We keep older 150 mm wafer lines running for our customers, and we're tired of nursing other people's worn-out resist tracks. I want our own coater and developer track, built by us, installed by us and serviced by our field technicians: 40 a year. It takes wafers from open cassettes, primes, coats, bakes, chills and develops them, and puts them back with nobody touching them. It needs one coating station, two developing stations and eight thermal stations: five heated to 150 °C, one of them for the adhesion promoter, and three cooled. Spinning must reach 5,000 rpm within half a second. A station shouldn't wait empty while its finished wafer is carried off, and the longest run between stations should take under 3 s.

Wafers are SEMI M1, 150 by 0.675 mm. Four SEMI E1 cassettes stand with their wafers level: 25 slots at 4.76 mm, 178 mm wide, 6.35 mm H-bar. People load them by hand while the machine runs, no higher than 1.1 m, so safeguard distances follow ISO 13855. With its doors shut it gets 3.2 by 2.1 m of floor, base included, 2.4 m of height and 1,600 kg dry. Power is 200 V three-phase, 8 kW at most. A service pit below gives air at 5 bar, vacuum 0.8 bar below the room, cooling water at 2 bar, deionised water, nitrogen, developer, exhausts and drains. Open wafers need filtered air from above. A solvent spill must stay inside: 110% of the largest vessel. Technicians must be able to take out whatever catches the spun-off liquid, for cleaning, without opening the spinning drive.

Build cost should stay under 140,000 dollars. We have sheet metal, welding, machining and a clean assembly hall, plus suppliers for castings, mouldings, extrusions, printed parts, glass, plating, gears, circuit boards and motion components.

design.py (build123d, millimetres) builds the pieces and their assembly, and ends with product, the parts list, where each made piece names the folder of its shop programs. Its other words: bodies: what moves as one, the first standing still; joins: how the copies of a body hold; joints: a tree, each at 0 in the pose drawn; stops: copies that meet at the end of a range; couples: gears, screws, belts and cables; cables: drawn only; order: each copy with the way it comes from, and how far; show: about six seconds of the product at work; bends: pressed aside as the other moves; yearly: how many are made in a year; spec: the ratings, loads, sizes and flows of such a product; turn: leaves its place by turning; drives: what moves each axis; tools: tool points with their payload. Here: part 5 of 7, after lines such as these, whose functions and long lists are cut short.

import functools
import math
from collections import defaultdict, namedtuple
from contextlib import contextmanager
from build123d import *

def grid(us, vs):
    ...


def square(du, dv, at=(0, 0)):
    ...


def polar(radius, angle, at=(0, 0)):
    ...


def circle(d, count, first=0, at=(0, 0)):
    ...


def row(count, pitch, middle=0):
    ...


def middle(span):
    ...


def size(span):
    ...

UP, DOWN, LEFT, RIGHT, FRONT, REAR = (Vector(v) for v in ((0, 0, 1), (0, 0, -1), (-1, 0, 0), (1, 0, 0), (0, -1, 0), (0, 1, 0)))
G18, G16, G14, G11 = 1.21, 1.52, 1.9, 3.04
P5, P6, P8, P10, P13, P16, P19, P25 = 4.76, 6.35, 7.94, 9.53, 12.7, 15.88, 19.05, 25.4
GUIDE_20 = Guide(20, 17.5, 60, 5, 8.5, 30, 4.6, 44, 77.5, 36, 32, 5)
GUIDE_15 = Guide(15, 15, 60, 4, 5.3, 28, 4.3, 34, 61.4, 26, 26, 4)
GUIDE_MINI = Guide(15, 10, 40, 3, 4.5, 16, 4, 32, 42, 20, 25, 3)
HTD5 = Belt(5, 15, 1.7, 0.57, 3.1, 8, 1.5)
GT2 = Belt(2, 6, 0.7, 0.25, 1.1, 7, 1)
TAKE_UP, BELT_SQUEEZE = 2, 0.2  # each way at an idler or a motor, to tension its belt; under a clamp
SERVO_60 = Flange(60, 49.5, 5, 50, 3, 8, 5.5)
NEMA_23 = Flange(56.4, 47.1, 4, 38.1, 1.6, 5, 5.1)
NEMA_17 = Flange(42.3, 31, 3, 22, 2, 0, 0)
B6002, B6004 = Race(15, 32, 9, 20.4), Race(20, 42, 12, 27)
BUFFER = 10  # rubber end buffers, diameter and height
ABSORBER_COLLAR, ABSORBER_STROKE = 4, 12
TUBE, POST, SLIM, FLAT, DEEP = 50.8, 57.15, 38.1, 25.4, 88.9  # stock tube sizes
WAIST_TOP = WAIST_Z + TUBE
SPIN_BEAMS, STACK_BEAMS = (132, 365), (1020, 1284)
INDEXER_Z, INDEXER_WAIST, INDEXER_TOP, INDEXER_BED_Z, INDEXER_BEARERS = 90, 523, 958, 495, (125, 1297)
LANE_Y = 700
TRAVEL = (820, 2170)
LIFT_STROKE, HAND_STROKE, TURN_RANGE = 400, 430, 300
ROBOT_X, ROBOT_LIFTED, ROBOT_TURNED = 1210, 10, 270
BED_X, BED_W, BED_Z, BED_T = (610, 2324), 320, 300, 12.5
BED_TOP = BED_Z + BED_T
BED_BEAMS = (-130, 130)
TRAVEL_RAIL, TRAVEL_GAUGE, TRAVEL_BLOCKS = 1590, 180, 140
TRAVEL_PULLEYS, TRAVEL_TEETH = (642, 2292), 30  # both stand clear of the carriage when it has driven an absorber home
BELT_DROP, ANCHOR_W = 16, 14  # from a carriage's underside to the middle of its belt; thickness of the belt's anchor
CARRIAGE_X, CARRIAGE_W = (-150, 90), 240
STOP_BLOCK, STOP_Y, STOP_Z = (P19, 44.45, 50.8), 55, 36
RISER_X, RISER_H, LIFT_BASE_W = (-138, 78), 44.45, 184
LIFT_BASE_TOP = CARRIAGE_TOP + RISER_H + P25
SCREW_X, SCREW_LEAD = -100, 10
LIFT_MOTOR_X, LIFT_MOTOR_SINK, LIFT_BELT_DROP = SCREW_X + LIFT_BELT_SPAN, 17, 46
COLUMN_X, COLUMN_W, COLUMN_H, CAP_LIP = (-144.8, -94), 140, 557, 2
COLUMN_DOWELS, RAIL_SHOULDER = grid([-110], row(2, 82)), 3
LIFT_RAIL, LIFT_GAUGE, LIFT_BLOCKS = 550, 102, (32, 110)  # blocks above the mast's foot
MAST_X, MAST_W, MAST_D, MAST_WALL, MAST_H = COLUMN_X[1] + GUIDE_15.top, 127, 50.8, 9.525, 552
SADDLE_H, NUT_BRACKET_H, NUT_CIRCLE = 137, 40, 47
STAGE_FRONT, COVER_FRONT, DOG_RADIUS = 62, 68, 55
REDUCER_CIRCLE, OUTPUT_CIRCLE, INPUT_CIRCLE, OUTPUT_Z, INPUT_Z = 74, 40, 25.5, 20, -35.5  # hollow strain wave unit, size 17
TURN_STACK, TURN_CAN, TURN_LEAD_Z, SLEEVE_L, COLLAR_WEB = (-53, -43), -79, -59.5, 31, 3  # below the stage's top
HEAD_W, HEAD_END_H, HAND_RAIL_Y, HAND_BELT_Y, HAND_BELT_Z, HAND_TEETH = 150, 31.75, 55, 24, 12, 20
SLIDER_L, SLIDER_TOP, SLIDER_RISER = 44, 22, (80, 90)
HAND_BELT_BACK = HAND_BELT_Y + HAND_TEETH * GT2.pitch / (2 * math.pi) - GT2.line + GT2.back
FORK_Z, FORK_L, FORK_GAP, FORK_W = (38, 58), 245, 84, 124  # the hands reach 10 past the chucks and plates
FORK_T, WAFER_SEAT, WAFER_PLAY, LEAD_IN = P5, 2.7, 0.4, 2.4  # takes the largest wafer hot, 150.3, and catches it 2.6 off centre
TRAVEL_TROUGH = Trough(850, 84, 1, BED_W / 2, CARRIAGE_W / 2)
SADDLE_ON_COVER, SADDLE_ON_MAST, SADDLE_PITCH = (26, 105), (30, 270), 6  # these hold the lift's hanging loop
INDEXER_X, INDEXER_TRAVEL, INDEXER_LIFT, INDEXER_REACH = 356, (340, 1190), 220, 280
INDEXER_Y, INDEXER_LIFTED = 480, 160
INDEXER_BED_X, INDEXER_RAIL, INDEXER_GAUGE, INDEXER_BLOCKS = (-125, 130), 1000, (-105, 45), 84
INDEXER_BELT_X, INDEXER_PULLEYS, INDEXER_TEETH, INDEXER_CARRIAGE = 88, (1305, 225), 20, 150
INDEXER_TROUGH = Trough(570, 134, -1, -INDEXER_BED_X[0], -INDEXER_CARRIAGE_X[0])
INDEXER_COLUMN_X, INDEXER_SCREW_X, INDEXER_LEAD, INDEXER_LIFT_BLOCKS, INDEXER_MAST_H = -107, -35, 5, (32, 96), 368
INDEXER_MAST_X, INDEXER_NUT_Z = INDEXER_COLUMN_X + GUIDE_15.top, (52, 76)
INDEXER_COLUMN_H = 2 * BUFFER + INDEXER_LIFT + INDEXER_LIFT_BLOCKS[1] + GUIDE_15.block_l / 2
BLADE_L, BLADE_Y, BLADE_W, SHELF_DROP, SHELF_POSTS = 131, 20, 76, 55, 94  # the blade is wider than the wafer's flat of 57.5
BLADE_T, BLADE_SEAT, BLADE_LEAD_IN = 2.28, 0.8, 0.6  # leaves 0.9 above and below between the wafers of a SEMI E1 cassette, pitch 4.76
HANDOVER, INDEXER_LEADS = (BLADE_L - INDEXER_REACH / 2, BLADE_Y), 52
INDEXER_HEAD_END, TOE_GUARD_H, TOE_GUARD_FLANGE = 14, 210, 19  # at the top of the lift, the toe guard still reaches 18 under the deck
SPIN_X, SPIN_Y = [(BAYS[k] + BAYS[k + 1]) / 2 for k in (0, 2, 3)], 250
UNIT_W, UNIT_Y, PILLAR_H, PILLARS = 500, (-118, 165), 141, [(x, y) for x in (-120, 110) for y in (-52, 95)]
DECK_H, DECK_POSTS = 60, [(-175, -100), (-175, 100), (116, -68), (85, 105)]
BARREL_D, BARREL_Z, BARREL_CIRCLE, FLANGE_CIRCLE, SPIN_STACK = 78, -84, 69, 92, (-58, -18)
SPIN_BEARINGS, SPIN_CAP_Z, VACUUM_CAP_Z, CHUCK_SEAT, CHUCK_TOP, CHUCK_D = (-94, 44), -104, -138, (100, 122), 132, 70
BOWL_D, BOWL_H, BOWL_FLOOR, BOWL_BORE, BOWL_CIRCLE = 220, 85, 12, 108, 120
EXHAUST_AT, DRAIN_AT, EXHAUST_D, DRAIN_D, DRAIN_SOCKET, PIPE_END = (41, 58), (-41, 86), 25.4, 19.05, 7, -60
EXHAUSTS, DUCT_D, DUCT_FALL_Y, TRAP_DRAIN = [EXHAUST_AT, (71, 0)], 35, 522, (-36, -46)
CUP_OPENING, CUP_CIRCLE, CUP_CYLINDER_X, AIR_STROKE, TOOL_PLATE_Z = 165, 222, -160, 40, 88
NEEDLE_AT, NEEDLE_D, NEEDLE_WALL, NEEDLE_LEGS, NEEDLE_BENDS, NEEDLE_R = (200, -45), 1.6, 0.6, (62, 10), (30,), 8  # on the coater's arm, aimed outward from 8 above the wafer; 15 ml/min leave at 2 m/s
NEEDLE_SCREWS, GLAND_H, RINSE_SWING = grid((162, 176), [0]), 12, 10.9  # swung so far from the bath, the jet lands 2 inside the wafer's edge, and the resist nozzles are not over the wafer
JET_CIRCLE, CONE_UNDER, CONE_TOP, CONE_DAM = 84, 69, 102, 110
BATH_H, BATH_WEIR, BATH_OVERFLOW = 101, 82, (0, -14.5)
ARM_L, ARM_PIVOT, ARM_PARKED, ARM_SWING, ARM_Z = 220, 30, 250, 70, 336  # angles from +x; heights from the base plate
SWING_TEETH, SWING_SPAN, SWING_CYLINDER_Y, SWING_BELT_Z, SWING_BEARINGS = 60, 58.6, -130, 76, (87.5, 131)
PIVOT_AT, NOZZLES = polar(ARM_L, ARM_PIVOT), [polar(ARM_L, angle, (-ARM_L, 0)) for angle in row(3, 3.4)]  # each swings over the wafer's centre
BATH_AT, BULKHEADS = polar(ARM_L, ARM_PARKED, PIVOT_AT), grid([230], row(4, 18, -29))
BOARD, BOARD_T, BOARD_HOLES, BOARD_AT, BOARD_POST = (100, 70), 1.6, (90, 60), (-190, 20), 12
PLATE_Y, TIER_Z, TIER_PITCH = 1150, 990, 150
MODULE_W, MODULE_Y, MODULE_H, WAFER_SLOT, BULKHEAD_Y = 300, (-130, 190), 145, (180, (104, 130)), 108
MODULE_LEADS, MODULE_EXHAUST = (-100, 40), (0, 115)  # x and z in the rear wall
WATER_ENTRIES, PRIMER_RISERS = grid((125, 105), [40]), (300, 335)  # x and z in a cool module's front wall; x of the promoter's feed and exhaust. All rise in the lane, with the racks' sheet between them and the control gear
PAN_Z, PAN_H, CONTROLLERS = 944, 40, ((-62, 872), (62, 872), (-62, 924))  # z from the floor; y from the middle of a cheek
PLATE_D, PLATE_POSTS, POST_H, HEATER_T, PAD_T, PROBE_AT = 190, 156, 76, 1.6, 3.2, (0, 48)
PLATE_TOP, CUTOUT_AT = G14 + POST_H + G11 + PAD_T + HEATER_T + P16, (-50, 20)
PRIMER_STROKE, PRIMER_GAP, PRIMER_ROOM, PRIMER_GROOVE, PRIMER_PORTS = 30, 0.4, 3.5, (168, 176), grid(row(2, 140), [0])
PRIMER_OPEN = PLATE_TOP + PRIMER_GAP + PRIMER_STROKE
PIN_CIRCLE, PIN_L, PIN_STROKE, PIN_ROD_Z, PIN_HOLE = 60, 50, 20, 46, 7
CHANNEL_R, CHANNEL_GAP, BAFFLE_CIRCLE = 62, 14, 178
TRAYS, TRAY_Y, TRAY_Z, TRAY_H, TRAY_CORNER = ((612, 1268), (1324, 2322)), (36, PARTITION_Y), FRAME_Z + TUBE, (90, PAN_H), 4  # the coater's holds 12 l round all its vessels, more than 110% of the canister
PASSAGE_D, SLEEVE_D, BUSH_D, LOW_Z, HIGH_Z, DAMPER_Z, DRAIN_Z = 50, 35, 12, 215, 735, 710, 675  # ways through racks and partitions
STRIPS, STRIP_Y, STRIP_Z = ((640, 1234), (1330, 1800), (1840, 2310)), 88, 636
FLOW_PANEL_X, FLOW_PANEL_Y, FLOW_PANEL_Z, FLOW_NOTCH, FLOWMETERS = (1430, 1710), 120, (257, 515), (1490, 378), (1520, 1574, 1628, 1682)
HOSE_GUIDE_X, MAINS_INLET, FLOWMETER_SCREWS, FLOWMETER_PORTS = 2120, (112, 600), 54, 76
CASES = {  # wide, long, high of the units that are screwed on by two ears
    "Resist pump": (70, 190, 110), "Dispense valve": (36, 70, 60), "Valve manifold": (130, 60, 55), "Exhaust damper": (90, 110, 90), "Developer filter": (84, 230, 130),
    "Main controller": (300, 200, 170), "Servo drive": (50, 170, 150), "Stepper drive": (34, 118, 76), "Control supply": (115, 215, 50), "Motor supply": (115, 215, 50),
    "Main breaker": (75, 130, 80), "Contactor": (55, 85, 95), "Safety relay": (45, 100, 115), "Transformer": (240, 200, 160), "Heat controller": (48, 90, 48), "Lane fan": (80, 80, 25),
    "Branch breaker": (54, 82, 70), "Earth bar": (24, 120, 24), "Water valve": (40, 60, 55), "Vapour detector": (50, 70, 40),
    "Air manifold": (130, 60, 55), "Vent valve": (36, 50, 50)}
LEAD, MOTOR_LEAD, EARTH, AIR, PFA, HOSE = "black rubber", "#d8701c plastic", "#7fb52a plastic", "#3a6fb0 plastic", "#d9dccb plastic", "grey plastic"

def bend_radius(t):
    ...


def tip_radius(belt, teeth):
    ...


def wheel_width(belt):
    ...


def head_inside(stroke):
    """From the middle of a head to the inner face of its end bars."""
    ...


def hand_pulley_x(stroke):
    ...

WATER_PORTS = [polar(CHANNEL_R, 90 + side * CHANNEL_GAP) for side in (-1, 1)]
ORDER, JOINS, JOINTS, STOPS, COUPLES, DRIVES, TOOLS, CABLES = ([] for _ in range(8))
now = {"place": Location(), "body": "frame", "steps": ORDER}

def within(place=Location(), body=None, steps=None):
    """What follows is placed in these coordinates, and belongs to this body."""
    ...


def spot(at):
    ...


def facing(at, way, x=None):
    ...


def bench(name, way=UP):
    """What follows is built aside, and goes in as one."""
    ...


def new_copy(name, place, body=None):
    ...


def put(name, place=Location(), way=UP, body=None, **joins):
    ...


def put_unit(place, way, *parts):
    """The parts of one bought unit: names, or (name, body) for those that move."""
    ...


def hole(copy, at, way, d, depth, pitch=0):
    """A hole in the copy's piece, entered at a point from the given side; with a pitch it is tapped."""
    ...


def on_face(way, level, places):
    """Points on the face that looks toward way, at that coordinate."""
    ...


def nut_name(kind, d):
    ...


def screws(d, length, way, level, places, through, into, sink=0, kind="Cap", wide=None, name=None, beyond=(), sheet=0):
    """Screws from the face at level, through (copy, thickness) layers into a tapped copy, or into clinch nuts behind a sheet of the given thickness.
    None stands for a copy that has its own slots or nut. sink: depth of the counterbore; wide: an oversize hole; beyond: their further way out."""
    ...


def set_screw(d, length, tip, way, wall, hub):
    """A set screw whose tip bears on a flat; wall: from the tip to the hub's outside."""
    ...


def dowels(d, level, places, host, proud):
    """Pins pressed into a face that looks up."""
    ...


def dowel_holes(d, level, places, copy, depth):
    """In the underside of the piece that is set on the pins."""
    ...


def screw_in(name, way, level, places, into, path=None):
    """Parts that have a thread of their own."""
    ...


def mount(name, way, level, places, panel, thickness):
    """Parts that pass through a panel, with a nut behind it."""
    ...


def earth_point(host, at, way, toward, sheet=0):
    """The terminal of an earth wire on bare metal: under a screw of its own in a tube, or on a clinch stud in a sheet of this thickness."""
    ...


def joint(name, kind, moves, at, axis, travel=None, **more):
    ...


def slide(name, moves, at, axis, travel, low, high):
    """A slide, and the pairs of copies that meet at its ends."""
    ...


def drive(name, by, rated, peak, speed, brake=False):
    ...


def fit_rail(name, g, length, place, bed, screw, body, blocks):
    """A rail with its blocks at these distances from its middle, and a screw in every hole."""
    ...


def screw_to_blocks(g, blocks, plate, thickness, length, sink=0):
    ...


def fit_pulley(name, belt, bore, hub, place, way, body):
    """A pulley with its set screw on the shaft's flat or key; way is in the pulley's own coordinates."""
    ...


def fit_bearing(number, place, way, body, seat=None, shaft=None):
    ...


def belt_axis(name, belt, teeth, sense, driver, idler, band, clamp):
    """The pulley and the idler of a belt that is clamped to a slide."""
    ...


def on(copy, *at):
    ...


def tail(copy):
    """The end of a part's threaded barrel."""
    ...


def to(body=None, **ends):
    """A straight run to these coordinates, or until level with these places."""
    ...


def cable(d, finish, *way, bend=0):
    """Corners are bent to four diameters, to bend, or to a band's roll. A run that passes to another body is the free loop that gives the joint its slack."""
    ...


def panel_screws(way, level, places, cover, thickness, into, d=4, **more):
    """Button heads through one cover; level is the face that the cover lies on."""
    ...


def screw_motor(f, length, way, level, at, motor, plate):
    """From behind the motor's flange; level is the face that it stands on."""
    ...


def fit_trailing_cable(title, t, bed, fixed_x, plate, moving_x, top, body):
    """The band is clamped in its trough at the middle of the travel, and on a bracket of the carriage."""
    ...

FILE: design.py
def fit_travel(name, title, g, bed, rail, rail_y, blocks, belt_y, pulleys, teeth, hub, plate_x, stop_y, travel, body, cable_way, last_steps):
    """A belt-driven carriage on two rails. x runs along them from the carriage's place, z = 0 is the bed's top; the motor stands at the second pulley.
    last_steps takes what is fitted once the bed is in the frame."""
    centre, belt_z = middle(plate_x) + middle(travel), g.top - BELT_DROP
    dowels(5, 0, grid(row(4, 0.3 * rail, centre), [rail_y[0] - (g.wide + 5) / 2]), bed, 3.5)  # the master rail is pushed against these; the other is set from it
    riders = [rider for y in rail_y for rider in fit_rail(title, g, rail, Pos(centre, y, 0), bed, 16, body, row(2, blocks, middle(plate_x) - centre))]
    motor = put_unit(Pos(pulleys[1], belt_y, -BED_T), DOWN, title + " motor", (title + " motor shaft", name + " pulley"))
    screw_motor(SERVO_60, 20, DOWN, -BED_T, (pulleys[1], belt_y), motor[0], bed)
    driver = fit_pulley("Travel pulley" if teeth == TRAVEL_TEETH else "Motor pulley", HTD5, 14, hub, Pos(pulleys[1], belt_y, belt_z), UP, name + " pulley")
    sleeve, idler = put_unit(Pos(pulleys[0], belt_y, belt_z), UP, title + " idler sleeve", (title + " idler", name + " idler"))
    top = belt_z + wheel_width(HTD5) / 2 + 4
    screws(8, 35, UP, top, [(pulleys[0], belt_y + TAKE_UP)], [(sleeve, top)], bed, g.top - GUIDE_15.top)
    band = wind(title + " belt", Pos(pulleys[0], belt_y, belt_z))
    buffers = []
    for end, edge, way in zip(travel, plate_x, (RIGHT, LEFT)):
        with within(facing((end + edge - way.X * (ABSORBER_STROKE + ABSORBER_COLLAR + STOP_BLOCK[0] / 2), stop_y, 0), UP, way)):
            stop = put("Stop block")
            screws(6, 25, DOWN, -BED_T, [(0, -10), (0, 10)], [(bed, BED_T)], stop)
            screw_in("Home sensor", RIGHT, STOP_BLOCK[0] / 2, [(13, STOP_Z)], stop)
            with within(steps=last_steps):
                buffers += screw_in("Shock absorber", RIGHT, STOP_BLOCK[0] / 2, [(-8, STOP_Z)], stop)
    with within(body=body):
        back = belt_y + tip_radius(HTD5, teeth) + HTD5.back
        with within(Pos(middle(plate_x), back, g.top)), bench(name + " belt clamp"):
            anchor, clamp = put("Belt anchor"), put("Belt clamp", way=FRONT)
            screws(3, 14, FRONT, -8, [(-6, -4), (6, -4)], [(clamp, 8)], anchor)
        plate = put("Carriage plate" if g is GUIDE_20 else "Indexer carriage plate", (0, 0, g.top + P16))
        screw_to_blocks(g, riders, plate, P16, 16, g.thread + 0.5)
        screws(4, 16, UP, g.top + P16, grid(row(2, 28, middle(plate_x)), [back + ANCHOR_W / 2]), [(plate, P16)], anchor, 8.5)
    fit_trailing_cable(title, cable_way, bed, centre, plate, middle(plate_x), g.top + P16, body)
    slide(name, body, (0, back - HTD5.back / 2, belt_z), RIGHT, travel, (plate, buffers[0]), (plate, buffers[1]))
    belt_axis(name, HTD5, teeth, -1, driver, idler, band, clamp)
    return plate, motor


def wind(name, place):
    copy = new_copy(name, place)
    now["steps"].append({"put": [copy], "in_place": "wound"})
    return copy


def fit_hands(plate, stroke, title, cover, eye, hands):
    """All that stands on a head plate. eye: where a sensor sees each wafer pass; hands: name, side, tier, and the piece that carries the wafer with its reach, offset, thickness and seat."""
    inside, end, home, sliders = head_inside(stroke), hand_pulley_x(stroke), -stroke / 2, []
    for name, side, tier, _ in hands:
        y = side * HAND_BELT_Y
        motor = put_unit(Pos(-end, y, -P10), DOWN, "Small stepper", ("Small stepper shaft", name + " pulley"))
        screws(3, 10, UP, 0, square(NEMA_17.holes, NEMA_17.holes, (-end, y)), [(plate, P10)], motor[0], 3.5)
        riders = fit_rail(title, GUIDE_MINI, stroke + 50, Pos(0, side * HAND_RAIL_Y, 0), plate, 14, name, [home])
        driver = fit_pulley("Small pulley", GT2, 5, 16, facing((-end, y, HAND_BELT_Z), DOWN), DOWN, name + " pulley")
        sleeve, idler = put_unit(Pos(end, y, HAND_BELT_Z), UP, "Hand idler sleeve", ("Hand idler", name + " idler"))
        top = HAND_BELT_Z + wheel_width(GT2) / 2 + 1.05
        screws(3, 35, UP, top, [(end, y)], [(sleeve, top)], None)
        put(nut_name("Panel", 3), facing((end, y, -P10), DOWN), DOWN * 10)
        band = wind(title + " belt", Pos(-end, y, HAND_BELT_Z))
        with within(Pos(home, 0, 0) * Rot(0, 0, 90 - 90 * side), name):
            with bench(name + " slider"):
                carrier, clamp = put(("Low slider", "High slider")[tier]), put("Small belt clamp", (0, HAND_BELT_BACK, 0), FRONT)
                screws(3, 10, FRONT, HAND_BELT_BACK - 4, [(-4, 19), (4, 19)], [(clamp, 4)], carrier)
            screw_to_blocks(GUIDE_MINI, riders, carrier, SLIDER_TOP - GUIDE_MINI.top, 10)
        sliders.append(carrier)
        belt_axis(name, GT2, HAND_TEETH, side, driver, idler, band, clamp)
        drive(name, motor, 20, 26, 600 if stroke == HAND_STROKE else 400)  # the motor gives 39 N at this speed; its drive limits the force
    bars, buffers = [], []
    for way in (-1, 1):
        with within(Rot(0, 0, 90 - 90 * way) * Pos(inside, 0, 0)):
            with bench(f"{cover} end {way}"):
                bars.append(put("Head end bar"))
                buffers.append(screw_in("Buffer", LEFT, 0, [(way * side * HAND_RAIL_Y, 19) for _, side, *_ in hands], bars[-1]))
                if way < 0:
                    sensors = screw_in("Home sensor", LEFT, 0, [(-side * (HAND_RAIL_Y - 12), 19) for _, side, *_ in hands], bars[-1])
                elif title == "Blade":  # it finds the wafers of a cassette as the head rises past them
                    mapper = screw_in("Presence sensor", LEFT, 0, [(BLADE_Y, 25)], bars[-1])[0]
            screws(4, 16, DOWN, -P10, grid([P13 / 2], row(2, HEAD_W - 22)), [(plate, P10)], bars[-1])
    for sensor, (_, side, *_) in zip(sensors, hands):  # each shares the plug of its motor
        cable(3, LEAD, tail(sensor), to(x=-inside - 21), to(z=-P10 - 57), to(y=side * HAND_BELT_Y), to(x=-end - 7))
    to_plug = to(z=-P10 - 16), to(y=-66), to(x=-end), to(z=-P10 - 57), to(y=-HAND_BELT_Y - 5)
    cable(3, LEAD, tail(screw_in("Presence sensor", UP, 0, [eye], plate)[0]), *to_plug)
    if title == "Blade":
        hole(plate, Vector(inside - 30, BLADE_Y), UP, 8, P10)
        cable(3, LEAD, on(mapper, 0, 0, 2.5), to(x=inside - 30), *to_plug)
    lid = put(cover, (0, 0, HEAD_END_H))
    hole(lid, Vector(*eye, HEAD_END_H), DOWN, 8, G18)
    for way, bar in zip((-1, 1), bars):
        screws(3, 8, UP, HEAD_END_H + G18, grid([way * (inside + P13 / 2)], (-30, 30)), [(lid, G18)], bar, kind="Button")
    for k, (name, side, tier, (piece_name, reach, offset, thickness, seat)) in enumerate(hands):
        with within(body=name):
            pins = grid(row(2, SLIDER_L - 8, home), [side * middle(SLIDER_RISER)])
            dowels(3, FORK_Z[tier], pins, sliders[k], 2.2)
            hand = put(piece_name, (home + reach, offset, FORK_Z[tier]))
            dowel_holes(3, FORK_Z[tier], pins, hand, thickness)
            screws(3, 8 if thickness < 3 else 12, UP, FORK_Z[tier] + thickness, grid(row(3, 11, home), [side * middle(SLIDER_RISER)]), [(hand, thickness)], sliders[k], kind="Button")
        slide(name, name, (home, side * HAND_RAIL_Y, GUIDE_MINI.top), RIGHT, (0, stroke), (sliders[k], buffers[0][k]), (sliders[k], buffers[1][k]))
        TOOLS.append({"on": hand, "at": spot((home + reach, offset, FORK_Z[tier] + thickness - seat)), "payload_kg": 0.053})


def fit_turn_drive():
    """The stage with its motor and reducer; z = 0 is the stage's top."""
    stage = put("Turn stage")
    with bench("turn motor", DOWN):
        can = put("Turn motor housing")
        put("Turn encoder", glue=can)
        stator = put("Turn stator", glue=can)
        hole(can, Vector(42, 0, TURN_LEAD_Z), RIGHT, 7, 15)
    screws(3, 20, UP, 0, circle(REDUCER_CIRCLE, 4, 45), [(stage, P16)], can, 3.5)
    with bench("turn reducer"):
        case, output, shaft = put_unit(Location(), UP, "Turn reducer", ("Turn reducer output", "head"), ("Turn reducer input", "turn rotor"))
        with within(body="turn rotor"):
            sleeve = put("Rotor sleeve", way=DOWN)
            screws(3, 35, DOWN, INPUT_Z - SLEEVE_L, circle(INPUT_CIRCLE, 3), [(sleeve, SLEEVE_L)], shaft)
            rotor = put("Turn rotor", way=DOWN, glue=sleeve)
            put("Turn encoder ring", way=DOWN, glue=sleeve)
    screws(3, 16, UP, 7, circle(REDUCER_CIRCLE, 12), [(case, 7)], stage)
    put("Cable liner", (0, 0, TURN_CAN), DOWN * 110, glue=can)
    screw_in("Turn stop dog", UP, 0, [polar(DOG_RADIUS, angle) for angle in (-16, 16)], stage)  # hard stops, 5 degrees past the range
    joint("turn", "hinge", "head", (0, 0, OUTPUT_Z), UP, row(2, TURN_RANGE, 180 - ROBOT_TURNED))
    joint("turn rotor", "hinge", "turn rotor", (0, 0, 0), UP)
    COUPLES.append({"follows": "turn rotor", "drive": "turn", "ratio": -50, "between": [shaft, output], "unit": True})
    drive("turn", (stator, rotor), 10, 25, 180)  # 0.5 N m x 50 x 0.7 gives 17 N m, at 1,500 rpm
    return stage, output


def fit_head(output):
    with within(Pos(0, 0, OUTPUT_Z) * Rot(0, 0, ROBOT_TURNED), "head"):
        collar = put("Labyrinth collar")
        with within(Pos(0, 0, COLLAR_WEB + P10)):
            with bench("head plate"):
                plate = put("Head plate")
                screw_in("Turn stop dog", DOWN, -P10, [(DOG_RADIUS, 0)], plate)
            screws(3, 16, UP, 0, circle(OUTPUT_CIRCLE, 12), [(plate, P10), (collar, COLLAR_WEB)], output)
            fit_hands(plate, HAND_STROKE, "Hand", "Head cover", (200, 0), [("lower hand", -1, 0, ("Lower fork", FORK_L, 0, FORK_T, WAFER_SEAT)), ("upper hand", 1, 1, ("Upper fork", FORK_L, 0, FORK_T, WAFER_SEAT))])
            put("Wafer", (FORK_L - HAND_STROKE / 2, 0, FORK_Z[1] + FORK_T - WAFER_SEAT), body="upper hand", rests="Upper fork-1")


def fit_lift():
    """Column, ball screw and mast; z = 0 is the top of the lift's base."""
    foot, axis = BUFFER + ROBOT_LIFTED, (SCREW_X, 0)
    nut_z = foot + SADDLE_H - NUT_BRACKET_H
    base = put("Lift base")
    for k in (2, 1):
        fit_bearing(6002, Pos(SCREW_X, 0, -k * B6002.wide), UP, "lift screw", base)
    retainer = put("Bearing retainer", (SCREW_X, 0, 0))
    screws(4, 12, UP, P5, circle(43, 4, 45, axis), [(retainer, P5)], base)
    with bench("ball screw"):
        screw, nut = put_unit(Pos(SCREW_X, 0, 0), UP, ("Lift ball screw", "lift screw"), ("Lift ball nut", "mast", Pos(0, 0, nut_z)))
        with within(body="mast"):
            bracket = put("Nut bracket", (SCREW_X, 0, nut_z))
            screws(5, 20, DOWN, nut_z - 10, circle(NUT_CIRCLE, 4, 45, axis), [(nut, 10)], bracket)
    put("Bearing lock nut", (SCREW_X, 0, -2 * B6002.wide), DOWN, "lift screw")
    low = screw_in("Buffer", UP, 0, [(MAST_X + P10, 0)], base)
    dowels(5, 0, COLUMN_DOWELS, base, 5)
    column = put("Lift column", (COLUMN_X[1], 0, 0), [UP * 7, LEFT * 60])
    dowel_holes(5, 0, COLUMN_DOWELS, column, 7)
    screws(8, 35, DOWN, -P25, square(26, LIFT_GAUGE + 4, (middle(COLUMN_X) - 2, 0)), [(base, P25)], column, 8.5)
    riders = [rider for y in row(2, LIFT_GAUGE) for rider in
              fit_rail("Lift", GUIDE_15, LIFT_RAIL, facing((COLUMN_X[1], y, COLUMN_H / 2), RIGHT, UP), column, 16, "mast", [foot + z - COLUMN_H / 2 for z in LIFT_BLOCKS])]
    dowels(5, COLUMN_H, COLUMN_DOWELS, column, 5)
    with bench("column cap"):
        cap = put("Column cap", (SCREW_X, 0, COLUMN_H))
        dowel_holes(5, COLUMN_H, COLUMN_DOWELS, cap, P13)
        high = screw_in("Buffer", DOWN, COLUMN_H, [(MAST_X - 10, 21)], cap)
        screw_in("Home sensor", DOWN, COLUMN_H, [(MAST_X - 10, -21)], cap)
    screws(6, 25, UP, COLUMN_H + P13, grid([middle(COLUMN_X) - 5], row(2, LIFT_GAUGE)), [(cap, P13)], column)
    fit_bearing(6002, Pos(SCREW_X, 0, COLUMN_H + CAP_LIP), UP, "lift screw", shaft=screw)  # free to rise in the cap as the screw warms
    with within(body="mast"):
        saddle = put("Lift saddle", (MAST_X, 0, foot), RIGHT)
        screw_to_blocks(GUIDE_15, riders, saddle, P10, 10, 4.5)
        screws(4, 12, RIGHT, MAST_X + P10, square(24, 20, (0, nut_z + NUT_BRACKET_H / 2)), [(saddle, P10)], bracket, 4.5)
        mast = put("Mast", (MAST_X + P10, 0, foot), RIGHT)
        screws(6, 16, RIGHT, MAST_X + P10 + MAST_WALL, grid((-25, 25), row(3, 54, foot + SADDLE_H / 2)), [(mast, MAST_WALL)], saddle)
        with within(facing((MAST_X + P10 + MAST_WALL, SADDLE_ON_MAST[0], foot + SADDLE_ON_MAST[1]), RIGHT)):
            screws(3, 16, UP, 10, grid(row(2, 27), [0]), [(put("Cable saddle"), 10)], mast)
    motor = put_unit(facing((LIFT_MOTOR_X, 0, -LIFT_MOTOR_SINK), DOWN), UP, "Lift motor", ("Lift motor shaft", "lift rotor"))
    screw_motor(SERVO_60, 25, UP, -LIFT_MOTOR_SINK, (LIFT_MOTOR_X, 0), motor[0], None)
    for at in square(SERVO_60.holes, SERVO_60.holes, (LIFT_MOTOR_X, 0)):
        put("Motor nut", facing((*at, -P25), DOWN), DOWN * 12)
    wheel = fit_pulley("Lift screw pulley", HTD5, 12, 33, Pos(SCREW_X, 0, -LIFT_BELT_DROP), DOWN, "lift screw")
    pinion = fit_pulley("Motor pulley", HTD5, 14, 28, Pos(LIFT_MOTOR_X, 0, -LIFT_BELT_DROP), DOWN, "lift rotor")
    band = wind("Lift belt", Pos(SCREW_X, 0, -LIFT_BELT_DROP))
    for turn in (0, 180):
        with within(Pos(0, 0, COLUMN_H / 2 + 28) * Rot(turn, 0, 0)):
            with bench(f"lift cover {turn}", REAR):
                cover = put("Lift cover")
                if not turn:
                    with within(facing((SADDLE_ON_COVER[0], COLUMN_W / 2, SADDLE_ON_COVER[1]), FRONT)):
                        screws(3, 14, UP, 10, grid(row(2, 27), [0]), [(put("Cable saddle"), 10)], cover, sheet=G18)
            screws(4, 8, REAR, COLUMN_W / 2 + G18, grid([middle(COLUMN_X)], row(3, 200)), [(cover, G18)], column, kind="Button")
    slide("lift", "mast", (MAST_X, 0, foot), UP, (-ROBOT_LIFTED, LIFT_STROKE - ROBOT_LIFTED), (saddle, low[0]), (bracket, high[0]))
    joint("lift screw", "hinge", "lift screw", (SCREW_X, 0, 0), UP)
    joint("lift rotor", "hinge", "lift rotor", (LIFT_MOTOR_X, 0, 0), UP)
    COUPLES.append({"follows": "lift screw", "drive": "lift", "ratio": -360 / SCREW_LEAD, "between": [screw, nut], "unit": True})
    COUPLES.append({"follows": "lift rotor", "drive": "lift screw", "between": [pinion, wheel], "belt": band})
    drive("lift", motor, 400, 1000, 300, brake=True)  # 1.27 N m x 1.5 on a lead of 10 gives 1,080 N, at 2,700 rpm
    return base, mast


def fit_transfer_robot(beams):
    with within(Pos(ROBOT_X, LANE_Y, BED_TOP)):
        absorbers = []
        with bench("travel axis", UP * 1500):
            bed = put("Travel bed", (BED_X[0] - ROBOT_X, 0, -BED_T))
            plate, motor = fit_travel("travel", "Travel", GUIDE_20, bed, TRAVEL_RAIL, row(2, TRAVEL_GAUGE), TRAVEL_BLOCKS, 0, [x - ROBOT_X for x in TRAVEL_PULLEYS],
                                      TRAVEL_TEETH, 33, CARRIAGE_X, STOP_Y, [x - ROBOT_X for x in TRAVEL], "carriage", TRAVEL_TROUGH, absorbers)
            fit_case("Lane fan", DOWN, -BED_T, [(middle(BED_X) + 290 - ROBOT_X, 0)], bed)
        for y, beam in zip(BED_BEAMS, beams):
            holds = row(4, 540, middle(BED_X) - ROBOT_X)
            for x in (x for hold in holds for x in row(2, 28, hold)):  # jacks carry the ground bed flat over the weldment's bow
                set_screw(6, 8, (x, y, -BED_T), UP, BED_T, bed)
            screws(6, 25, UP, 0, grid(holds, [y]), [(bed, BED_T)], beam, wide=8)
        now["steps"].extend(absorbers)  # 35 kg at 800 mm/s and 400 N over the stroke are 16 J
        drive("travel", motor, 240, 400, 800)  # 6 N m on a pitch radius of 23.9 gives 250 N, at 1,600 rpm
    with within(Pos(ROBOT_X, LANE_Y, LIFT_BASE_TOP), "carriage"):
        risers = [put("Lift riser", (x, 0, -P25 - RISER_H)) for x in RISER_X]
        with bench("lift"):
            base, mast = fit_lift()
        for x, riser in zip(RISER_X, risers):
            screws(6, 80, UP, 0, grid([x], row(2, LIFT_BASE_W - 18)), [(base, P25), (riser, RISER_H)], plate)
        with within(Pos(0, 0, BUFFER + ROBOT_LIFTED + MAST_H + P16), "mast"):
            with bench("turn drive"):
                stage, output = fit_turn_drive()
            screws(5, 25, UP, 0, square(MAST_D - 12, MAST_W - MAST_WALL, (MAST_X + P10 + MAST_D / 2, 0)), [(stage, P16)], mast)
            fit_head(output)


def fit_case(name, way, level, places, host, sheet=0):
    for at in on_face(way, level, places):
        with within(facing(at, way)):
            wide, long, _ = CASES[name]
            heavy = wide > 200
            d, length = (6, 10) if heavy else (4, 8)
            screws(d, length, UP, 2, grid(row(1 + heavy, wide - 40), row(2, long + 16)), [(put(name), 2)], host, kind="Button", sheet=sheet)


def fit_grommet(name, d, at, way, sheet, thickness, play=0):
    """play: by how much its groove is wider than the sheet."""
    hole(sheet, at, way, d, thickness)
    put(name, facing(at + way * play, way), way * 12, snap=sheet)


def fit_board(place, host):
    with within(place):
        posts = screw_in("Board post", UP, 0, square(*BOARD_HOLES), host)
        board = put("Unit board", (0, 0, BOARD_POST))
        for at, post in zip(square(*BOARD_HOLES), posts):
            screws(3, 8, UP, BOARD_POST + BOARD_T, [at], [(board, BOARD_T)], post, kind="Button")


def fit_pin_lift(name, floor, thickness):
    """An air cylinder on z = 0 that raises three pins."""
    case, piston = put_unit(Location(), UP, "Pin cylinder", ("Pin cylinder rod", name))
    screws(4, 8 if thickness < 3 else 12, DOWN, -thickness, [(-10, -10), (10, 10)], [(floor, thickness)], case, kind="Button")
    with within(Pos(0, 0, PIN_ROD_Z), name):
        carrier = put("Pin carrier")
        screws(4, 12, UP, P6, [(0, 0)], [(carrier, P6)], piston, kind="Button")
        for at in circle(PIN_CIRCLE, 3):
            dowel_holes(3, P6 - P8, [at], carrier, P8)
            put("Lift pin", (*at, 0), glue=carrier)  # set in ceramic cement, which bears the heat
    slide(name, name, (0, 0, PIN_ROD_Z), UP, (0, PIN_STROKE), (piston, case), (piston, case))
    drive(name, (case, piston), 30, 100, 20)


def fit_indexer(bearers):
    with within(Pos(INDEXER_X, INDEXER_Y, INDEXER_BED_Z + BED_T)):
        absorbers = []
        with bench("indexer robot", UP * 750):
            with within(Rot(0, 0, -90)):
                bed = put("Indexer bed", (INDEXER_Y, 0, -BED_T))
                plate, motor = fit_travel("indexer travel", "Indexer", GUIDE_15, bed, INDEXER_RAIL, INDEXER_GAUGE, INDEXER_BLOCKS, INDEXER_BELT_X, [INDEXER_Y - y for y in INDEXER_PULLEYS],
                                          INDEXER_TEETH, 28, row(2, INDEXER_CARRIAGE), 17, [INDEXER_Y - y for y in INDEXER_TRAVEL[::-1]], "indexer carriage", INDEXER_TROUGH, absorbers)
            with within(Pos(0, 0, GUIDE_15.top + P16), "indexer carriage"):
                fit_indexer_lift(plate)
        for y, bearer in zip(INDEXER_BEARERS, bearers):
            screws(6, 25, UP, 0, grid((-100, 50), [y + TUBE / 2 - INDEXER_Y]), [(bed, BED_T)], bearer, wide=8)
        now["steps"].extend(absorbers)
        drive("indexer travel", motor, 36, 60, 500)  # 0.6 N m at 900 rpm x 3 on a pitch radius of 15.9 gives 105 N, which its drive limits; the load's inertia is 11 times the rotor's


def fit_indexer_lift(plate):
    foot, back = BUFFER + INDEXER_LIFTED, INDEXER_COLUMN_X - P19 / 2
    nut_z = foot + INDEXER_NUT_Z[0]
    low = screw_in("Buffer", UP, 0, [(INDEXER_MAST_X + P19 / 2, 40)], plate)
    screw_in("Home sensor", UP, 0, [(INDEXER_MAST_X + P19 / 2, -40)], plate)
    with bench("indexer column", UP * 500):
        shoe, column = put("Indexer column foot", (INDEXER_COLUMN_X, 0, P6)), put("Indexer column", (INDEXER_COLUMN_X, 0, P6))
        screws(4, 12, DOWN, 0, grid([back], row(4, 26)), [(shoe, P6)], column, 2.5, "Button")
        riders = fit_rail("Indexer lift", GUIDE_15, INDEXER_LIFT + 135, facing((INDEXER_COLUMN_X, 0, INDEXER_COLUMN_H / 2 + 2), RIGHT, UP), column, 16, "indexer mast",
                          [foot + z - INDEXER_COLUMN_H / 2 - 2 for z in INDEXER_LIFT_BLOCKS])
        cap = put("Indexer column cap", (INDEXER_COLUMN_X, 0, INDEXER_COLUMN_H))
        screws(4, 12, UP, INDEXER_COLUMN_H + P8, grid([back], (-24, 24)), [(cap, P8)], column, 4.2)
        high = screw_in("Buffer", DOWN, INDEXER_COLUMN_H, [(INDEXER_COLUMN_X + 21, 0)], cap)
        with within(body="indexer mast"):
            with bench("indexer mast", RIGHT):
                mast, bracket = put("Indexer mast", (INDEXER_MAST_X, 0, foot)), put("Indexer nut bracket", (INDEXER_SCREW_X, 0, nut_z), RIGHT)
                screws(5, 25, LEFT, INDEXER_MAST_X, grid((-23, 23), [foot + middle(INDEXER_NUT_Z)]), [(mast, P19)], bracket, 5.5)
            screw_to_blocks(GUIDE_15, riders, mast, P19, 16, 7.5)
    screws(6, 16, UP, P6, grid((back - 9, back + 19), row(2, INDEXER_CARRIAGE - 18)), [(shoe, P6)], plate)
    motor, screw, nut = put_unit(Pos(INDEXER_SCREW_X, 0, -P16), DOWN * 400, "Indexer lift motor", ("Indexer ball screw", "indexer screw"), ("Indexer ball nut", "indexer mast", Pos(0, 0, nut_z + P16)))
    screw_motor(NEMA_23, 16, DOWN, -P16, (INDEXER_SCREW_X, 0), motor, plate)
    with within(body="indexer mast"):
        screws(3, 14, DOWN, nut_z - 6, circle(29, 4, 45, (INDEXER_SCREW_X, 0)), [(nut, 6)], bracket)
        with within(Pos(0, 0, foot + INDEXER_MAST_H + P10) * Rot(0, 0, 180)):
            with bench("indexer head"):
                head = put("Indexer head plate")
                places = grid(HANDOVER[:1], row(2, SHELF_POSTS, HANDOVER[1]))
                posts = screw_in("Shelf post", DOWN, -P10, places, head)
                with within(Pos(*HANDOVER, -P10 - SHELF_DROP)), bench("handover pins", DOWN * 110):
                    shelf = put("Pin shelf")
                    fit_pin_lift("handover pins", shelf, P5)  # the controller raises them only with the blade at home
                for at, post in zip(places, posts):
                    screws(4, 12, DOWN, -P10 - SHELF_DROP - P5, [at], [(shelf, P5)], post)
            screws(5, 16, UP, 0, grid([-INDEXER_MAST_X - P19 / 2], row(3, 38)), [(head, P10)], mast, 5.5)
            fit_hands(head, INDEXER_REACH, "Blade", "Indexer head cover", (110, 63), [("indexer reach", -1, 0, ("Wafer blade", BLADE_L, BLADE_Y, BLADE_T, BLADE_SEAT))])
            with within(Pos(head_inside(INDEXER_REACH) + INDEXER_HEAD_END, 0, -P10)):
                screws(4, 8, DOWN, -G14, grid([-12], row(3, 44)), [(put("Toe guard", way=DOWN), G14)], head, kind="Button", beyond=[DOWN * 30, LEFT * 20, FRONT * 200])
    slide("indexer lift", "indexer mast", (INDEXER_MAST_X, 0, foot), UP, (-INDEXER_LIFTED, INDEXER_LIFT - INDEXER_LIFTED), (mast, low[0]), (riders[1], high[0]))
    joint("indexer screw", "hinge", "indexer screw", (INDEXER_SCREW_X, 0, 0), UP)
    COUPLES.append({"follows": "indexer screw", "drive": "indexer lift", "ratio": -360 / INDEXER_LEAD, "between": [screw, nut], "unit": True})
    drive("indexer lift", (motor, screw), 150, 300, 150, brake=True)


def fit_guided_cylinder(name, at, plate, thickness):
    with within(Pos(*at)):
        case, piston = put_unit(Location(), UP, "Guided cylinder", ("Guided cylinder rod", name))
        screws(5, 20 if thickness > 10 else 16, DOWN, -thickness, [(-11, -35), (11, 35)], [(plate, thickness)], case)
        slide(name, name, (0, 0, TOOL_PLATE_Z), UP, (0, AIR_STROKE), (piston, case), (piston, case))
    drive(name, (case, piston), 110, 157, 50)  # 5 bar give 157 N out and 118 N in
    return piston

def fit_spindle(name):
    barrel = put("Spindle barrel")
    stator = put("Spindle stator", glue=barrel)
    with bench(name + " nose", UP * 220):
        nose = put("Spindle nose")
        with bench(name + " rotor", DOWN * 220):
            shaft = put("Spindle shaft", body=name)
            rotor = put("Spindle rotor", way=DOWN * 120, body=name, glue=shaft)
            outer, _ = fit_bearing(6004, Pos(0, 0, SPIN_BEARINGS[1]), UP * 90, name, shaft=shaft)
    JOINS.append([outer, nose, "glue"])
    screws(4, 16, UP, 10, circle(BARREL_CIRCLE, 3, 30), [(nose, 10)], barrel)
    fit_bearing(6004, Pos(0, 0, SPIN_BEARINGS[0]), DOWN, name, shaft=shaft)
    put("Preload washer", (0, 0, SPIN_BEARINGS[0]), DOWN)
    cap = put("Spindle cap", way=DOWN)
    put("Spindle encoder disc", way=DOWN, body=name, glue=shaft)
    with bench(name + " vacuum cap", DOWN):
        end = put("Vacuum cap")
        put("Vacuum seal", press=end)
        put("Spindle encoder", glue=end)
        screw_in("Tube fitting", DOWN, VACUUM_CAP_Z, [(0, 0)], end)
    screws(4, 60, DOWN, VACUUM_CAP_Z, circle(BARREL_CIRCLE, 3, 30), [(end, SPIN_CAP_Z - VACUUM_CAP_Z), (cap, BARREL_Z - SPIN_CAP_Z)], barrel)
    for copy, z in ((barrel, SPIN_STACK[0] - 13), (end, -113)):  # leads of motor and encoder
        hole(copy, Vector(0, BARREL_D / 2, z), REAR, 7, 16)
    with within(body=name):
        set_screw(3, 4, (B6004.bore / 2, 0, 69), RIGHT, 8, put("Slinger", way=UP * 70, press=shaft))
        put("Chuck seal", (0, 0, CHUCK_SEAT[1] - 1.75))
    joint(name, "hinge", name, (0, 0, 0), UP)
    drive(name, (stator, rotor), 0.8, 2, 36000)
    return nose


def fit_nozzle_drive(n, piston):
    """About the arm's pivot, from the top of the base plate."""
    swing, seat = f"nozzle swing {n}", TOOL_PLATE_Z + P10
    with bench(swing):
        base, housing = put("Swing base", (0, 0, TOOL_PLATE_Z)), put("Swing housing")
        screws(3, 14, UP, seat + 6, circle(49, 3, 90), [(housing, 6)], base)
        rings = [fit_bearing(6002, Pos(0, 0, z), way, swing, housing)[1] for z, way in zip(SWING_BEARINGS, (DOWN, UP))]
        put("Nozzle post", Rot(0, 0, ARM_PARKED - 180), UP * 80, swing, glue=rings)  # slips in, with retaining compound
        wheel = fit_pulley("Swing pulley", GT2, 10, 20, Pos(0, 0, SWING_BELT_Z) * Rot(0, 0, ARM_PARKED - 180), DOWN, swing)
        motor = put_unit(facing((0, -SWING_SPAN, seat), DOWN), UP, "Small stepper", ("Small stepper shaft", swing + " rotor"))
        screws(3, 14, DOWN, TOOL_PLATE_Z, square(NEMA_17.holes, NEMA_17.holes, (0, -SWING_SPAN)), [(None, P10)], motor[0])
        pinion = fit_pulley("Small pulley", GT2, 5, 16, Pos(0, -SWING_SPAN, SWING_BELT_Z), DOWN, swing + " rotor")
        band = wind("Swing belt", Pos(0, 0, SWING_BELT_Z) * Rot(0, 0, -90))
    screws(5, 16, UP, seat, grid([0], row(2, 28, SWING_CYLINDER_Y)), [(base, P10)], piston)
    joint(swing, "hinge", swing, (0, 0, SWING_BEARINGS[1]), UP, (-ARM_SWING, 0), after={f"nozzle lift {n}": AIR_STROKE})  # out of the bath first
    joint(swing + " rotor", "hinge", swing + " rotor", (0, -SWING_SPAN, seat), UP)
    COUPLES.append({"follows": swing + " rotor", "drive": swing, "between": [pinion, wheel], "belt": band})
    drive(swing, motor, 0.6, 1, 60)


def fit_spin_unit(n, frame):
    floor = -P13 - PILLAR_H
    with bench(f"spin unit {n}", UP * 800):
        base = put("Spin base", (0, 0, floor - P8))
        if n == 1:
            put("Lead seal", (0, 0, floor), glue=base)
        fit_board(Pos(*BOARD_AT, floor), base)
        with within(Pos(*PIVOT_AT, floor)):
            piston = fit_guided_cylinder(f"nozzle lift {n}", (0, SWING_CYLINDER_Y), base, P8)
            with within(body=f"nozzle lift {n}"):
                fit_nozzle_drive(n, piston)
        pillars = [put("Spin pillar", (*at, floor)) for at in PILLARS]
        with bench(f"spinner {n}", UP * 200):
            table = put("Motor plate")
            with bench(f"spindle {n}", UP * 160):
                nose = fit_spindle(f"spindle {n}")
            screws(5, 20, UP, 10, circle(FLANGE_CIRCLE, 3, 90), [(nose, 10)], table)
            for at in circle(FLANGE_CIRCLE, 2):  # tubes of the back rinse
                hole(nose, Vector(*at, 10), UP, 5, 10)
                hole(table, Vector(*at), UP, 5, P13)
            dowels(5, 0, circle(BOWL_CIRCLE, 2, 90), table, 5)
            with bench(f"bowl {n}", UP * 190):
                bowl = put("Drain bowl", rests=table)  # lifts off its pins for cleaning
                for at in on_face(DOWN, 0, circle(BOWL_CIRCLE, 2, 90)):
                    hole(bowl, at, DOWN, 5.3, 7)
                for d, depth in ((DRAIN_D, DRAIN_SOCKET), (round(DRAIN_D - 4), BOWL_FLOOR)):
                    hole(bowl, Vector(*DRAIN_AT), DOWN, d, depth)
                pipes = [(kind, at, put(kind + " pipe", (*at, 0), DOWN, weld=bowl)) for kind, at in (*(("Exhaust", at) for at in EXHAUSTS), ("Drain", DRAIN_AT))]
            for kind, at, pipe in pipes:
                put(kind + " union", (*at, PIPE_END), DOWN * 30, crimp=pipe)  # its nut squeezes a ferrule on the pipe, and can be undone
            piston = fit_guided_cylinder(f"cup {n}", (CUP_CYLINDER_X, 0), table, P13)
        for at, pillar in zip(PILLARS, pillars):
            screws(6, 25, DOWN, floor - P8, [at], [(base, P8)], pillar)
            screws(6, 25, UP, 0, [at], [(table, P13)], pillar)
        posts = screw_in("Deck post", UP, 0, DECK_POSTS, table)
        with bench(f"deck {n}", UP * 160):
            deck = put("Perforated deck", (0, 0, DECK_H))
            with within(Pos(*BATH_AT, DECK_H + G16)):
                bath, ports = put("Parking bath"), [(0, 0), BATH_OVERFLOW]
                screws(4, 12, DOWN, -G16, grid(row(2, 30), [0]), [(deck, G16)], bath, kind="Button")
                for at in on_face(UP, 0, ports):
                    hole(deck, at, UP, 11, G16)
                screw_in("Liquid fitting", DOWN, 0, ports, bath, DOWN * 22)
                hole(bath, Vector(*BATH_OVERFLOW), DOWN, 4, BATH_WEIR / 2 + 1)
                hole(bath, Vector(*BATH_OVERFLOW, BATH_WEIR), UP, 4, BATH_WEIR / 2)
            for at in BULKHEADS:
                put("Small grommet", (*at, DECK_H + G16), snap=deck)
        for at, post in zip(DECK_POSTS, posts):
            screws(4, 8, UP, DECK_H + G16, [at], [(deck, G16)], post, kind="Button", wide=5.5)
        with bench(f"cone {n}", UP * 100):  # its tubes are joined on outside, and fed down through the flange
            cone = put("Inner cone", rests=bowl)
            screw_in("Back rinse jet", UP, CONE_TOP, circle(JET_CIRCLE, 2), cone)
            screw_in("Rinse fitting", DOWN, CONE_UNDER, circle(JET_CIRCLE, 2), cone, DOWN * 32)
            for at in on_face(UP, CONE_TOP, circle(JET_CIRCLE, 2)):
                hole(cone, at, UP, 3, 18)
        with within(body=f"spindle {n}"):
            chuck = put("Vacuum chuck")
            set_screw(4, 10, (6, 0, CHUCK_SEAT[0] + 13), RIGHT, 10, chuck)
            if n == 1:
                put("Wafer", (0, 0, CHUCK_TOP), rests=chuck)  # the vacuum holds it with 230 N
        with within(body=f"cup {n}"):
            yoke = put("Cup yoke", (0, 0, TOOL_PLATE_Z), UP * 120)
            screws(5, 16, UP, TOOL_PLATE_Z + P5, grid([CUP_CYLINDER_X], row(2, 28)), [(yoke, P5)], piston)
            screws(4, 10, UP, TOOL_PLATE_Z + P5 + 5, circle(CUP_CIRCLE, 3), [(put("Splash cup", way=UP * 120), 5)], yoke, wide=5.5)
        with within(Pos(*PIVOT_AT, floor + ARM_Z) * Rot(0, 0, ARM_PARKED), f"nozzle swing {n}"):
            with bench(f"nozzle arm {n}"):
                arm, head = put("Nozzle arm"), put("Nozzle block", (ARM_L, 0, 0), DOWN)
                screws(4, 25, UP, P16, [(ARM_L - 29, 0), (ARM_L - 17, 0)], [(arm, P16)], head)
                for x, y in NOZZLES:
                    screw_in("Liquid fitting", UP, 14, [(ARM_L + x, y)], put("Nozzle", (ARM_L + x, y, 0)), UP * 22)
                    set_screw(4, 10, (ARM_L + x + 3.95, y, -P19 / 2), RIGHT, 16.05 - x, head)
                if n == 1:
                    holder = put("Needle holder", (0, 0, P16))
                    screws(4, 12, UP, P16 + P5, NEEDLE_SCREWS, [(holder, P5)], arm)
                    gland = screw_in("Needle gland", UP, P16 + P5, [NEEDLE_AT], holder)
                    put("Edge rinse needle", facing((*NEEDLE_AT, P16 + P5 + GLAND_H), DOWN, REAR), DOWN, crimp=gland)  # a ferrule under a nut that can be undone
            set_screw(4, 5, (-6, 0, P16 / 2), LEFT, 9, arm)
    for y, beam in zip(SPIN_BEAMS, ("Front spin beam", "Rear spin beam")):
        for x in row(2, UNIT_W - 52):  # these level the chuck
            set_screw(6, 8, (x, y + TUBE / 2 - SPIN_Y, floor - P8), UP, P8, base)
        screws(6, 16, UP, floor, grid(row(2, UNIT_W - 24), [y + TUBE / 2 - SPIN_Y]), [(base, P8)], frame[beam], wide=8)


def weld_corners(name, tray, wide, deep, centre, level):
    """Strips that are seal-welded into the reliefs of a pan."""
    inset = 2 * (bend_radius(G14) + G14 + 1) - TRAY_CORNER
    for at in square(wide - inset, deep - inset, centre):
        put(name, (*at, level), weld=tray)


def fit_primer_cover(lid):
    """A cylinder on the module's lid closes the cover on the plate; the vapour crosses the wafer, and the exhaust keeps the chamber under the room's pressure."""
    name, top = "primer cover", MODULE_H + P10
    with bench("primer bridge"):
        bridge = put("Primer bridge", (0, 0, MODULE_H))
        case, piston = put_unit(Pos(0, 0, top), UP, "Cover cylinder", ("Cover cylinder rod", name))
        screws(4, 12, DOWN, MODULE_H, [(-10, -10), (10, 10)], [(bridge, P10)], case, 4.5)
    screws(4, 16, UP, top, grid([0], row(2, size(MODULE_Y) - 36, middle(MODULE_Y))), [(bridge, P10)], lid, sheet=G16)
    with within(Pos(0, 0, PRIMER_OPEN), name):
        with bench(name, DOWN):
            cover = put("Primer cover")
            put("Primer seal", way=DOWN, glue=cover)
            screw_in("Tube fitting", UP, P10, PRIMER_PORTS, cover)
        screws(4, 12, DOWN, PRIMER_ROOM, [(0, 0)], [(cover, P10 - PRIMER_ROOM)], piston, kind="Button")
    slide(name, name, (0, 0, top), DOWN, (0, PRIMER_STROKE), (piston, case), (piston, case))
    drive(name, (case, piston), 55, 79, 30)  # 5 bar give 100 N down and 79 N up


def fit_module(name, kind):
    tray, seat, hot = put("Module tray"), G14 + POST_H, kind != "cool"
    if not hot:  # these hold water
        weld_corners("Tray corner", tray, MODULE_W, size(MODULE_Y), (0, middle(MODULE_Y)), 0)
        for at in on_face(FRONT, MODULE_Y[0], WATER_ENTRIES):
            fit_grommet("Small grommet", BUSH_D, at, FRONT, tray, G14)
    for at in on_face(REAR, MODULE_Y[1], [MODULE_EXHAUST] * hot):
        hole(tray, at, REAR, 20, G14)
        put("Fume elbow", facing(at, REAR), REAR, weld=tray)
    with within(Pos(0, 0, G14)):
        fit_pin_lift(name, tray, G14)
    with bench(name + " plate", UP * 150):
        if hot:
            plate = put("Hot plate", (0, 0, PLATE_TOP - P16))
            heater, pad = put("Foil heater", (0, 0, seat + G11 + PAD_T), DOWN), put("Insulation pad", (0, 0, seat + G11), DOWN)
            layers = [(put("Heater backing plate", (0, 0, seat), DOWN), G11), (pad, PAD_T), (heater, HEATER_T)]
            screw_in("Thermal cutout", DOWN, PLATE_TOP - P16, [CUTOUT_AT], plate, DOWN * 18)
        else:
            plate = put("Cool plate", (0, 0, seat + P8))
            layers = [(put("Cool plate cover", (0, 0, seat), DOWN, braze=plate), P8)]
            screw_in("Tube fitting", DOWN, seat, WATER_PORTS, layers[0][0])
        screws(4, 14, DOWN, seat, [PROBE_AT], layers, plate, name="Plate probe")
        posts = screws(4, 14, DOWN, seat, circle(PLATE_POSTS, 3, 30), layers, plate, name="Plate post")
    for at, post in zip(circle(PLATE_POSTS, 3, 30), posts):
        screws(4, 8, DOWN, 0, [at], [(tray, G14)], post, kind="Button", wide=5.5)
    if hot:
        shield = put("Heat shield", (0, BULKHEAD_Y, G14), UP * 150)
        screws(4, 8, UP, G14 + G16, grid((-125, 125), [BULKHEAD_Y + 13]), [(shield, G16)], tray, kind="Button", sheet=G14)
        fit_grommet("Medium grommet", SLEEVE_D, *on_face(REAR, BULKHEAD_Y + G16, [MODULE_LEADS]), REAR, shield, G16)
    fit_grommet("Medium grommet", SLEEVE_D, *on_face(REAR, MODULE_Y[1], [MODULE_LEADS]), REAR, tray, G14)
    earth_point(tray, (-50, MODULE_Y[1] - 32, G14), UP, LEFT, G14)
    with bench(name + " lid"):
        lid, under = put("Primer lid" if kind == "prime" else "Module lid", (0, 0, MODULE_H)), MODULE_H - G16 - P6
        if kind == "prime":
            fit_primer_cover(lid)
        elif hot:
            rim = put("Lid rim", (0, 0, under), DOWN)
            screws(3, 12, UP, MODULE_H, circle(BAFFLE_CIRCLE, 3, 30), [(lid, G16), (rim, P6)], put("Lid baffle", (0, 0, under - G16), DOWN), kind="Button", wide=4, sheet=G16)
    for way, y in zip((FRONT, REAR), MODULE_Y):
        screws(3, 8, way, y, grid((-115, 115), [MODULE_H - 9]), [(tray, G14)], lid, kind="Button", wide=4, sheet=G16)
    return tray


def fit_stack(n, kinds, frame):
    centre, cheeks = middle(MODULE_Y), []
    levels = [TIER_Z + k * TIER_PITCH for k in range(len(kinds))]
    with bench(f"stack {n}", [UP * 10, FRONT * 40, UP * 800]):
        for turn in (0, 180):
            with within(Pos(0, centre, 0) * Rot(0, 0, turn) * Pos(MODULE_W / 2, 0, 0)), bench(f"cheek {n} {turn}"):
                cheeks.append(put("Stack cheek", (0, 0, WAIST_TOP)))
                for z in levels:
                    put("Module runner", (0, 0, z), LEFT, weld=cheeks[-1])
        fit_board(facing((MODULE_W / 2, centre, WAIST_TOP + 65), LEFT), cheeks[0])
        for y, z in CONTROLLERS[:len(kinds)]:  # outside and below the modules, in the cool downflow
            with within(facing((-MODULE_W / 2 - G11, centre + y, z), LEFT, UP)):
                fit_case("Heat controller", UP, 0, [(0, 0)], cheeks[1], G11)
        with bench(f"drip pan {n}", REAR * 330):
            tray = put("Drip pan", (0, centre, PAN_Z))
            weld_corners("Pan corner", tray, MODULE_W, size(MODULE_Y), (0, centre), PAN_Z)
        for way, side in zip((RIGHT, LEFT), cheeks):
            panel_screws(way, way.X * MODULE_W / 2, [(centre, PAN_Z + PAN_H - 7)], side, G11, tray, 3, sheet=G14)
        put("Leak sensor", (100, 110, PAN_Z + G14), rests=tray)
        for k, (kind, z) in enumerate(zip(kinds, levels), 1):
            with within(Pos(0, 0, z)):
                with bench(f"module {n}{k}", REAR * 330):
                    tray = fit_module(f"plate pins {n}{k}", kind)
                for way, side in zip((RIGHT, LEFT), cheeks):
                    panel_screws(way, way.X * MODULE_W / 2, [(centre, 60)], side, G11, tray, sheet=G14)
    for y, beam in zip(STACK_BEAMS, ("Front stack beam", "Rear stack beam")):
        for way, side in zip((1, -1), cheeks):
            screws(6, 10, UP, WAIST_TOP + G11, [(way * (MODULE_W / 2 + 23), centre + math.copysign(132, y - PLATE_Y))], [(side, G11)], frame[beam], kind="Button", wide=8)


def fit_flowmeters(y, places, panel, name="Flowmeter"):
    for x, z in places:
        for at in on_face(FRONT, y, grid([x], row(2, FLOWMETER_PORTS, z))):
            hole(panel, at, FRONT, 9, G14)
        screws(3, 8, REAR, y + G14, grid([x], row(2, FLOWMETER_SCREWS, z)), [(panel, G14)], put(name, facing((x, y, z), FRONT), FRONT), kind="Button")


def fit_flowmeter_panel(tray):
    """It is welded in with the hose guide, so that the tray's floor has no hole."""
    panel = put("Flowmeter panel", (0, FLOW_PANEL_Y, 0), weld=tray)
    put("Hose guide", (HOSE_GUIDE_X, STRIP_Y, TRAY_Z + G14), weld=tray)
    fit_flowmeters(FLOW_PANEL_Y, grid((FLOW_PANEL_X[0] + 30, *FLOWMETERS), [446]), panel)
    mount("Liquid gauge", FRONT, FLOW_PANEL_Y, grid(FLOWMETERS[::2], [357]), panel, G14)
    mount("Needle valve", FRONT, FLOW_PANEL_Y, zip(FLOWMETERS, (322, 365) * 2), panel, G14)
    mount("Liquid regulator", FRONT, FLOW_PANEL_Y, grid(FLOWMETERS, [288]), panel, G14)
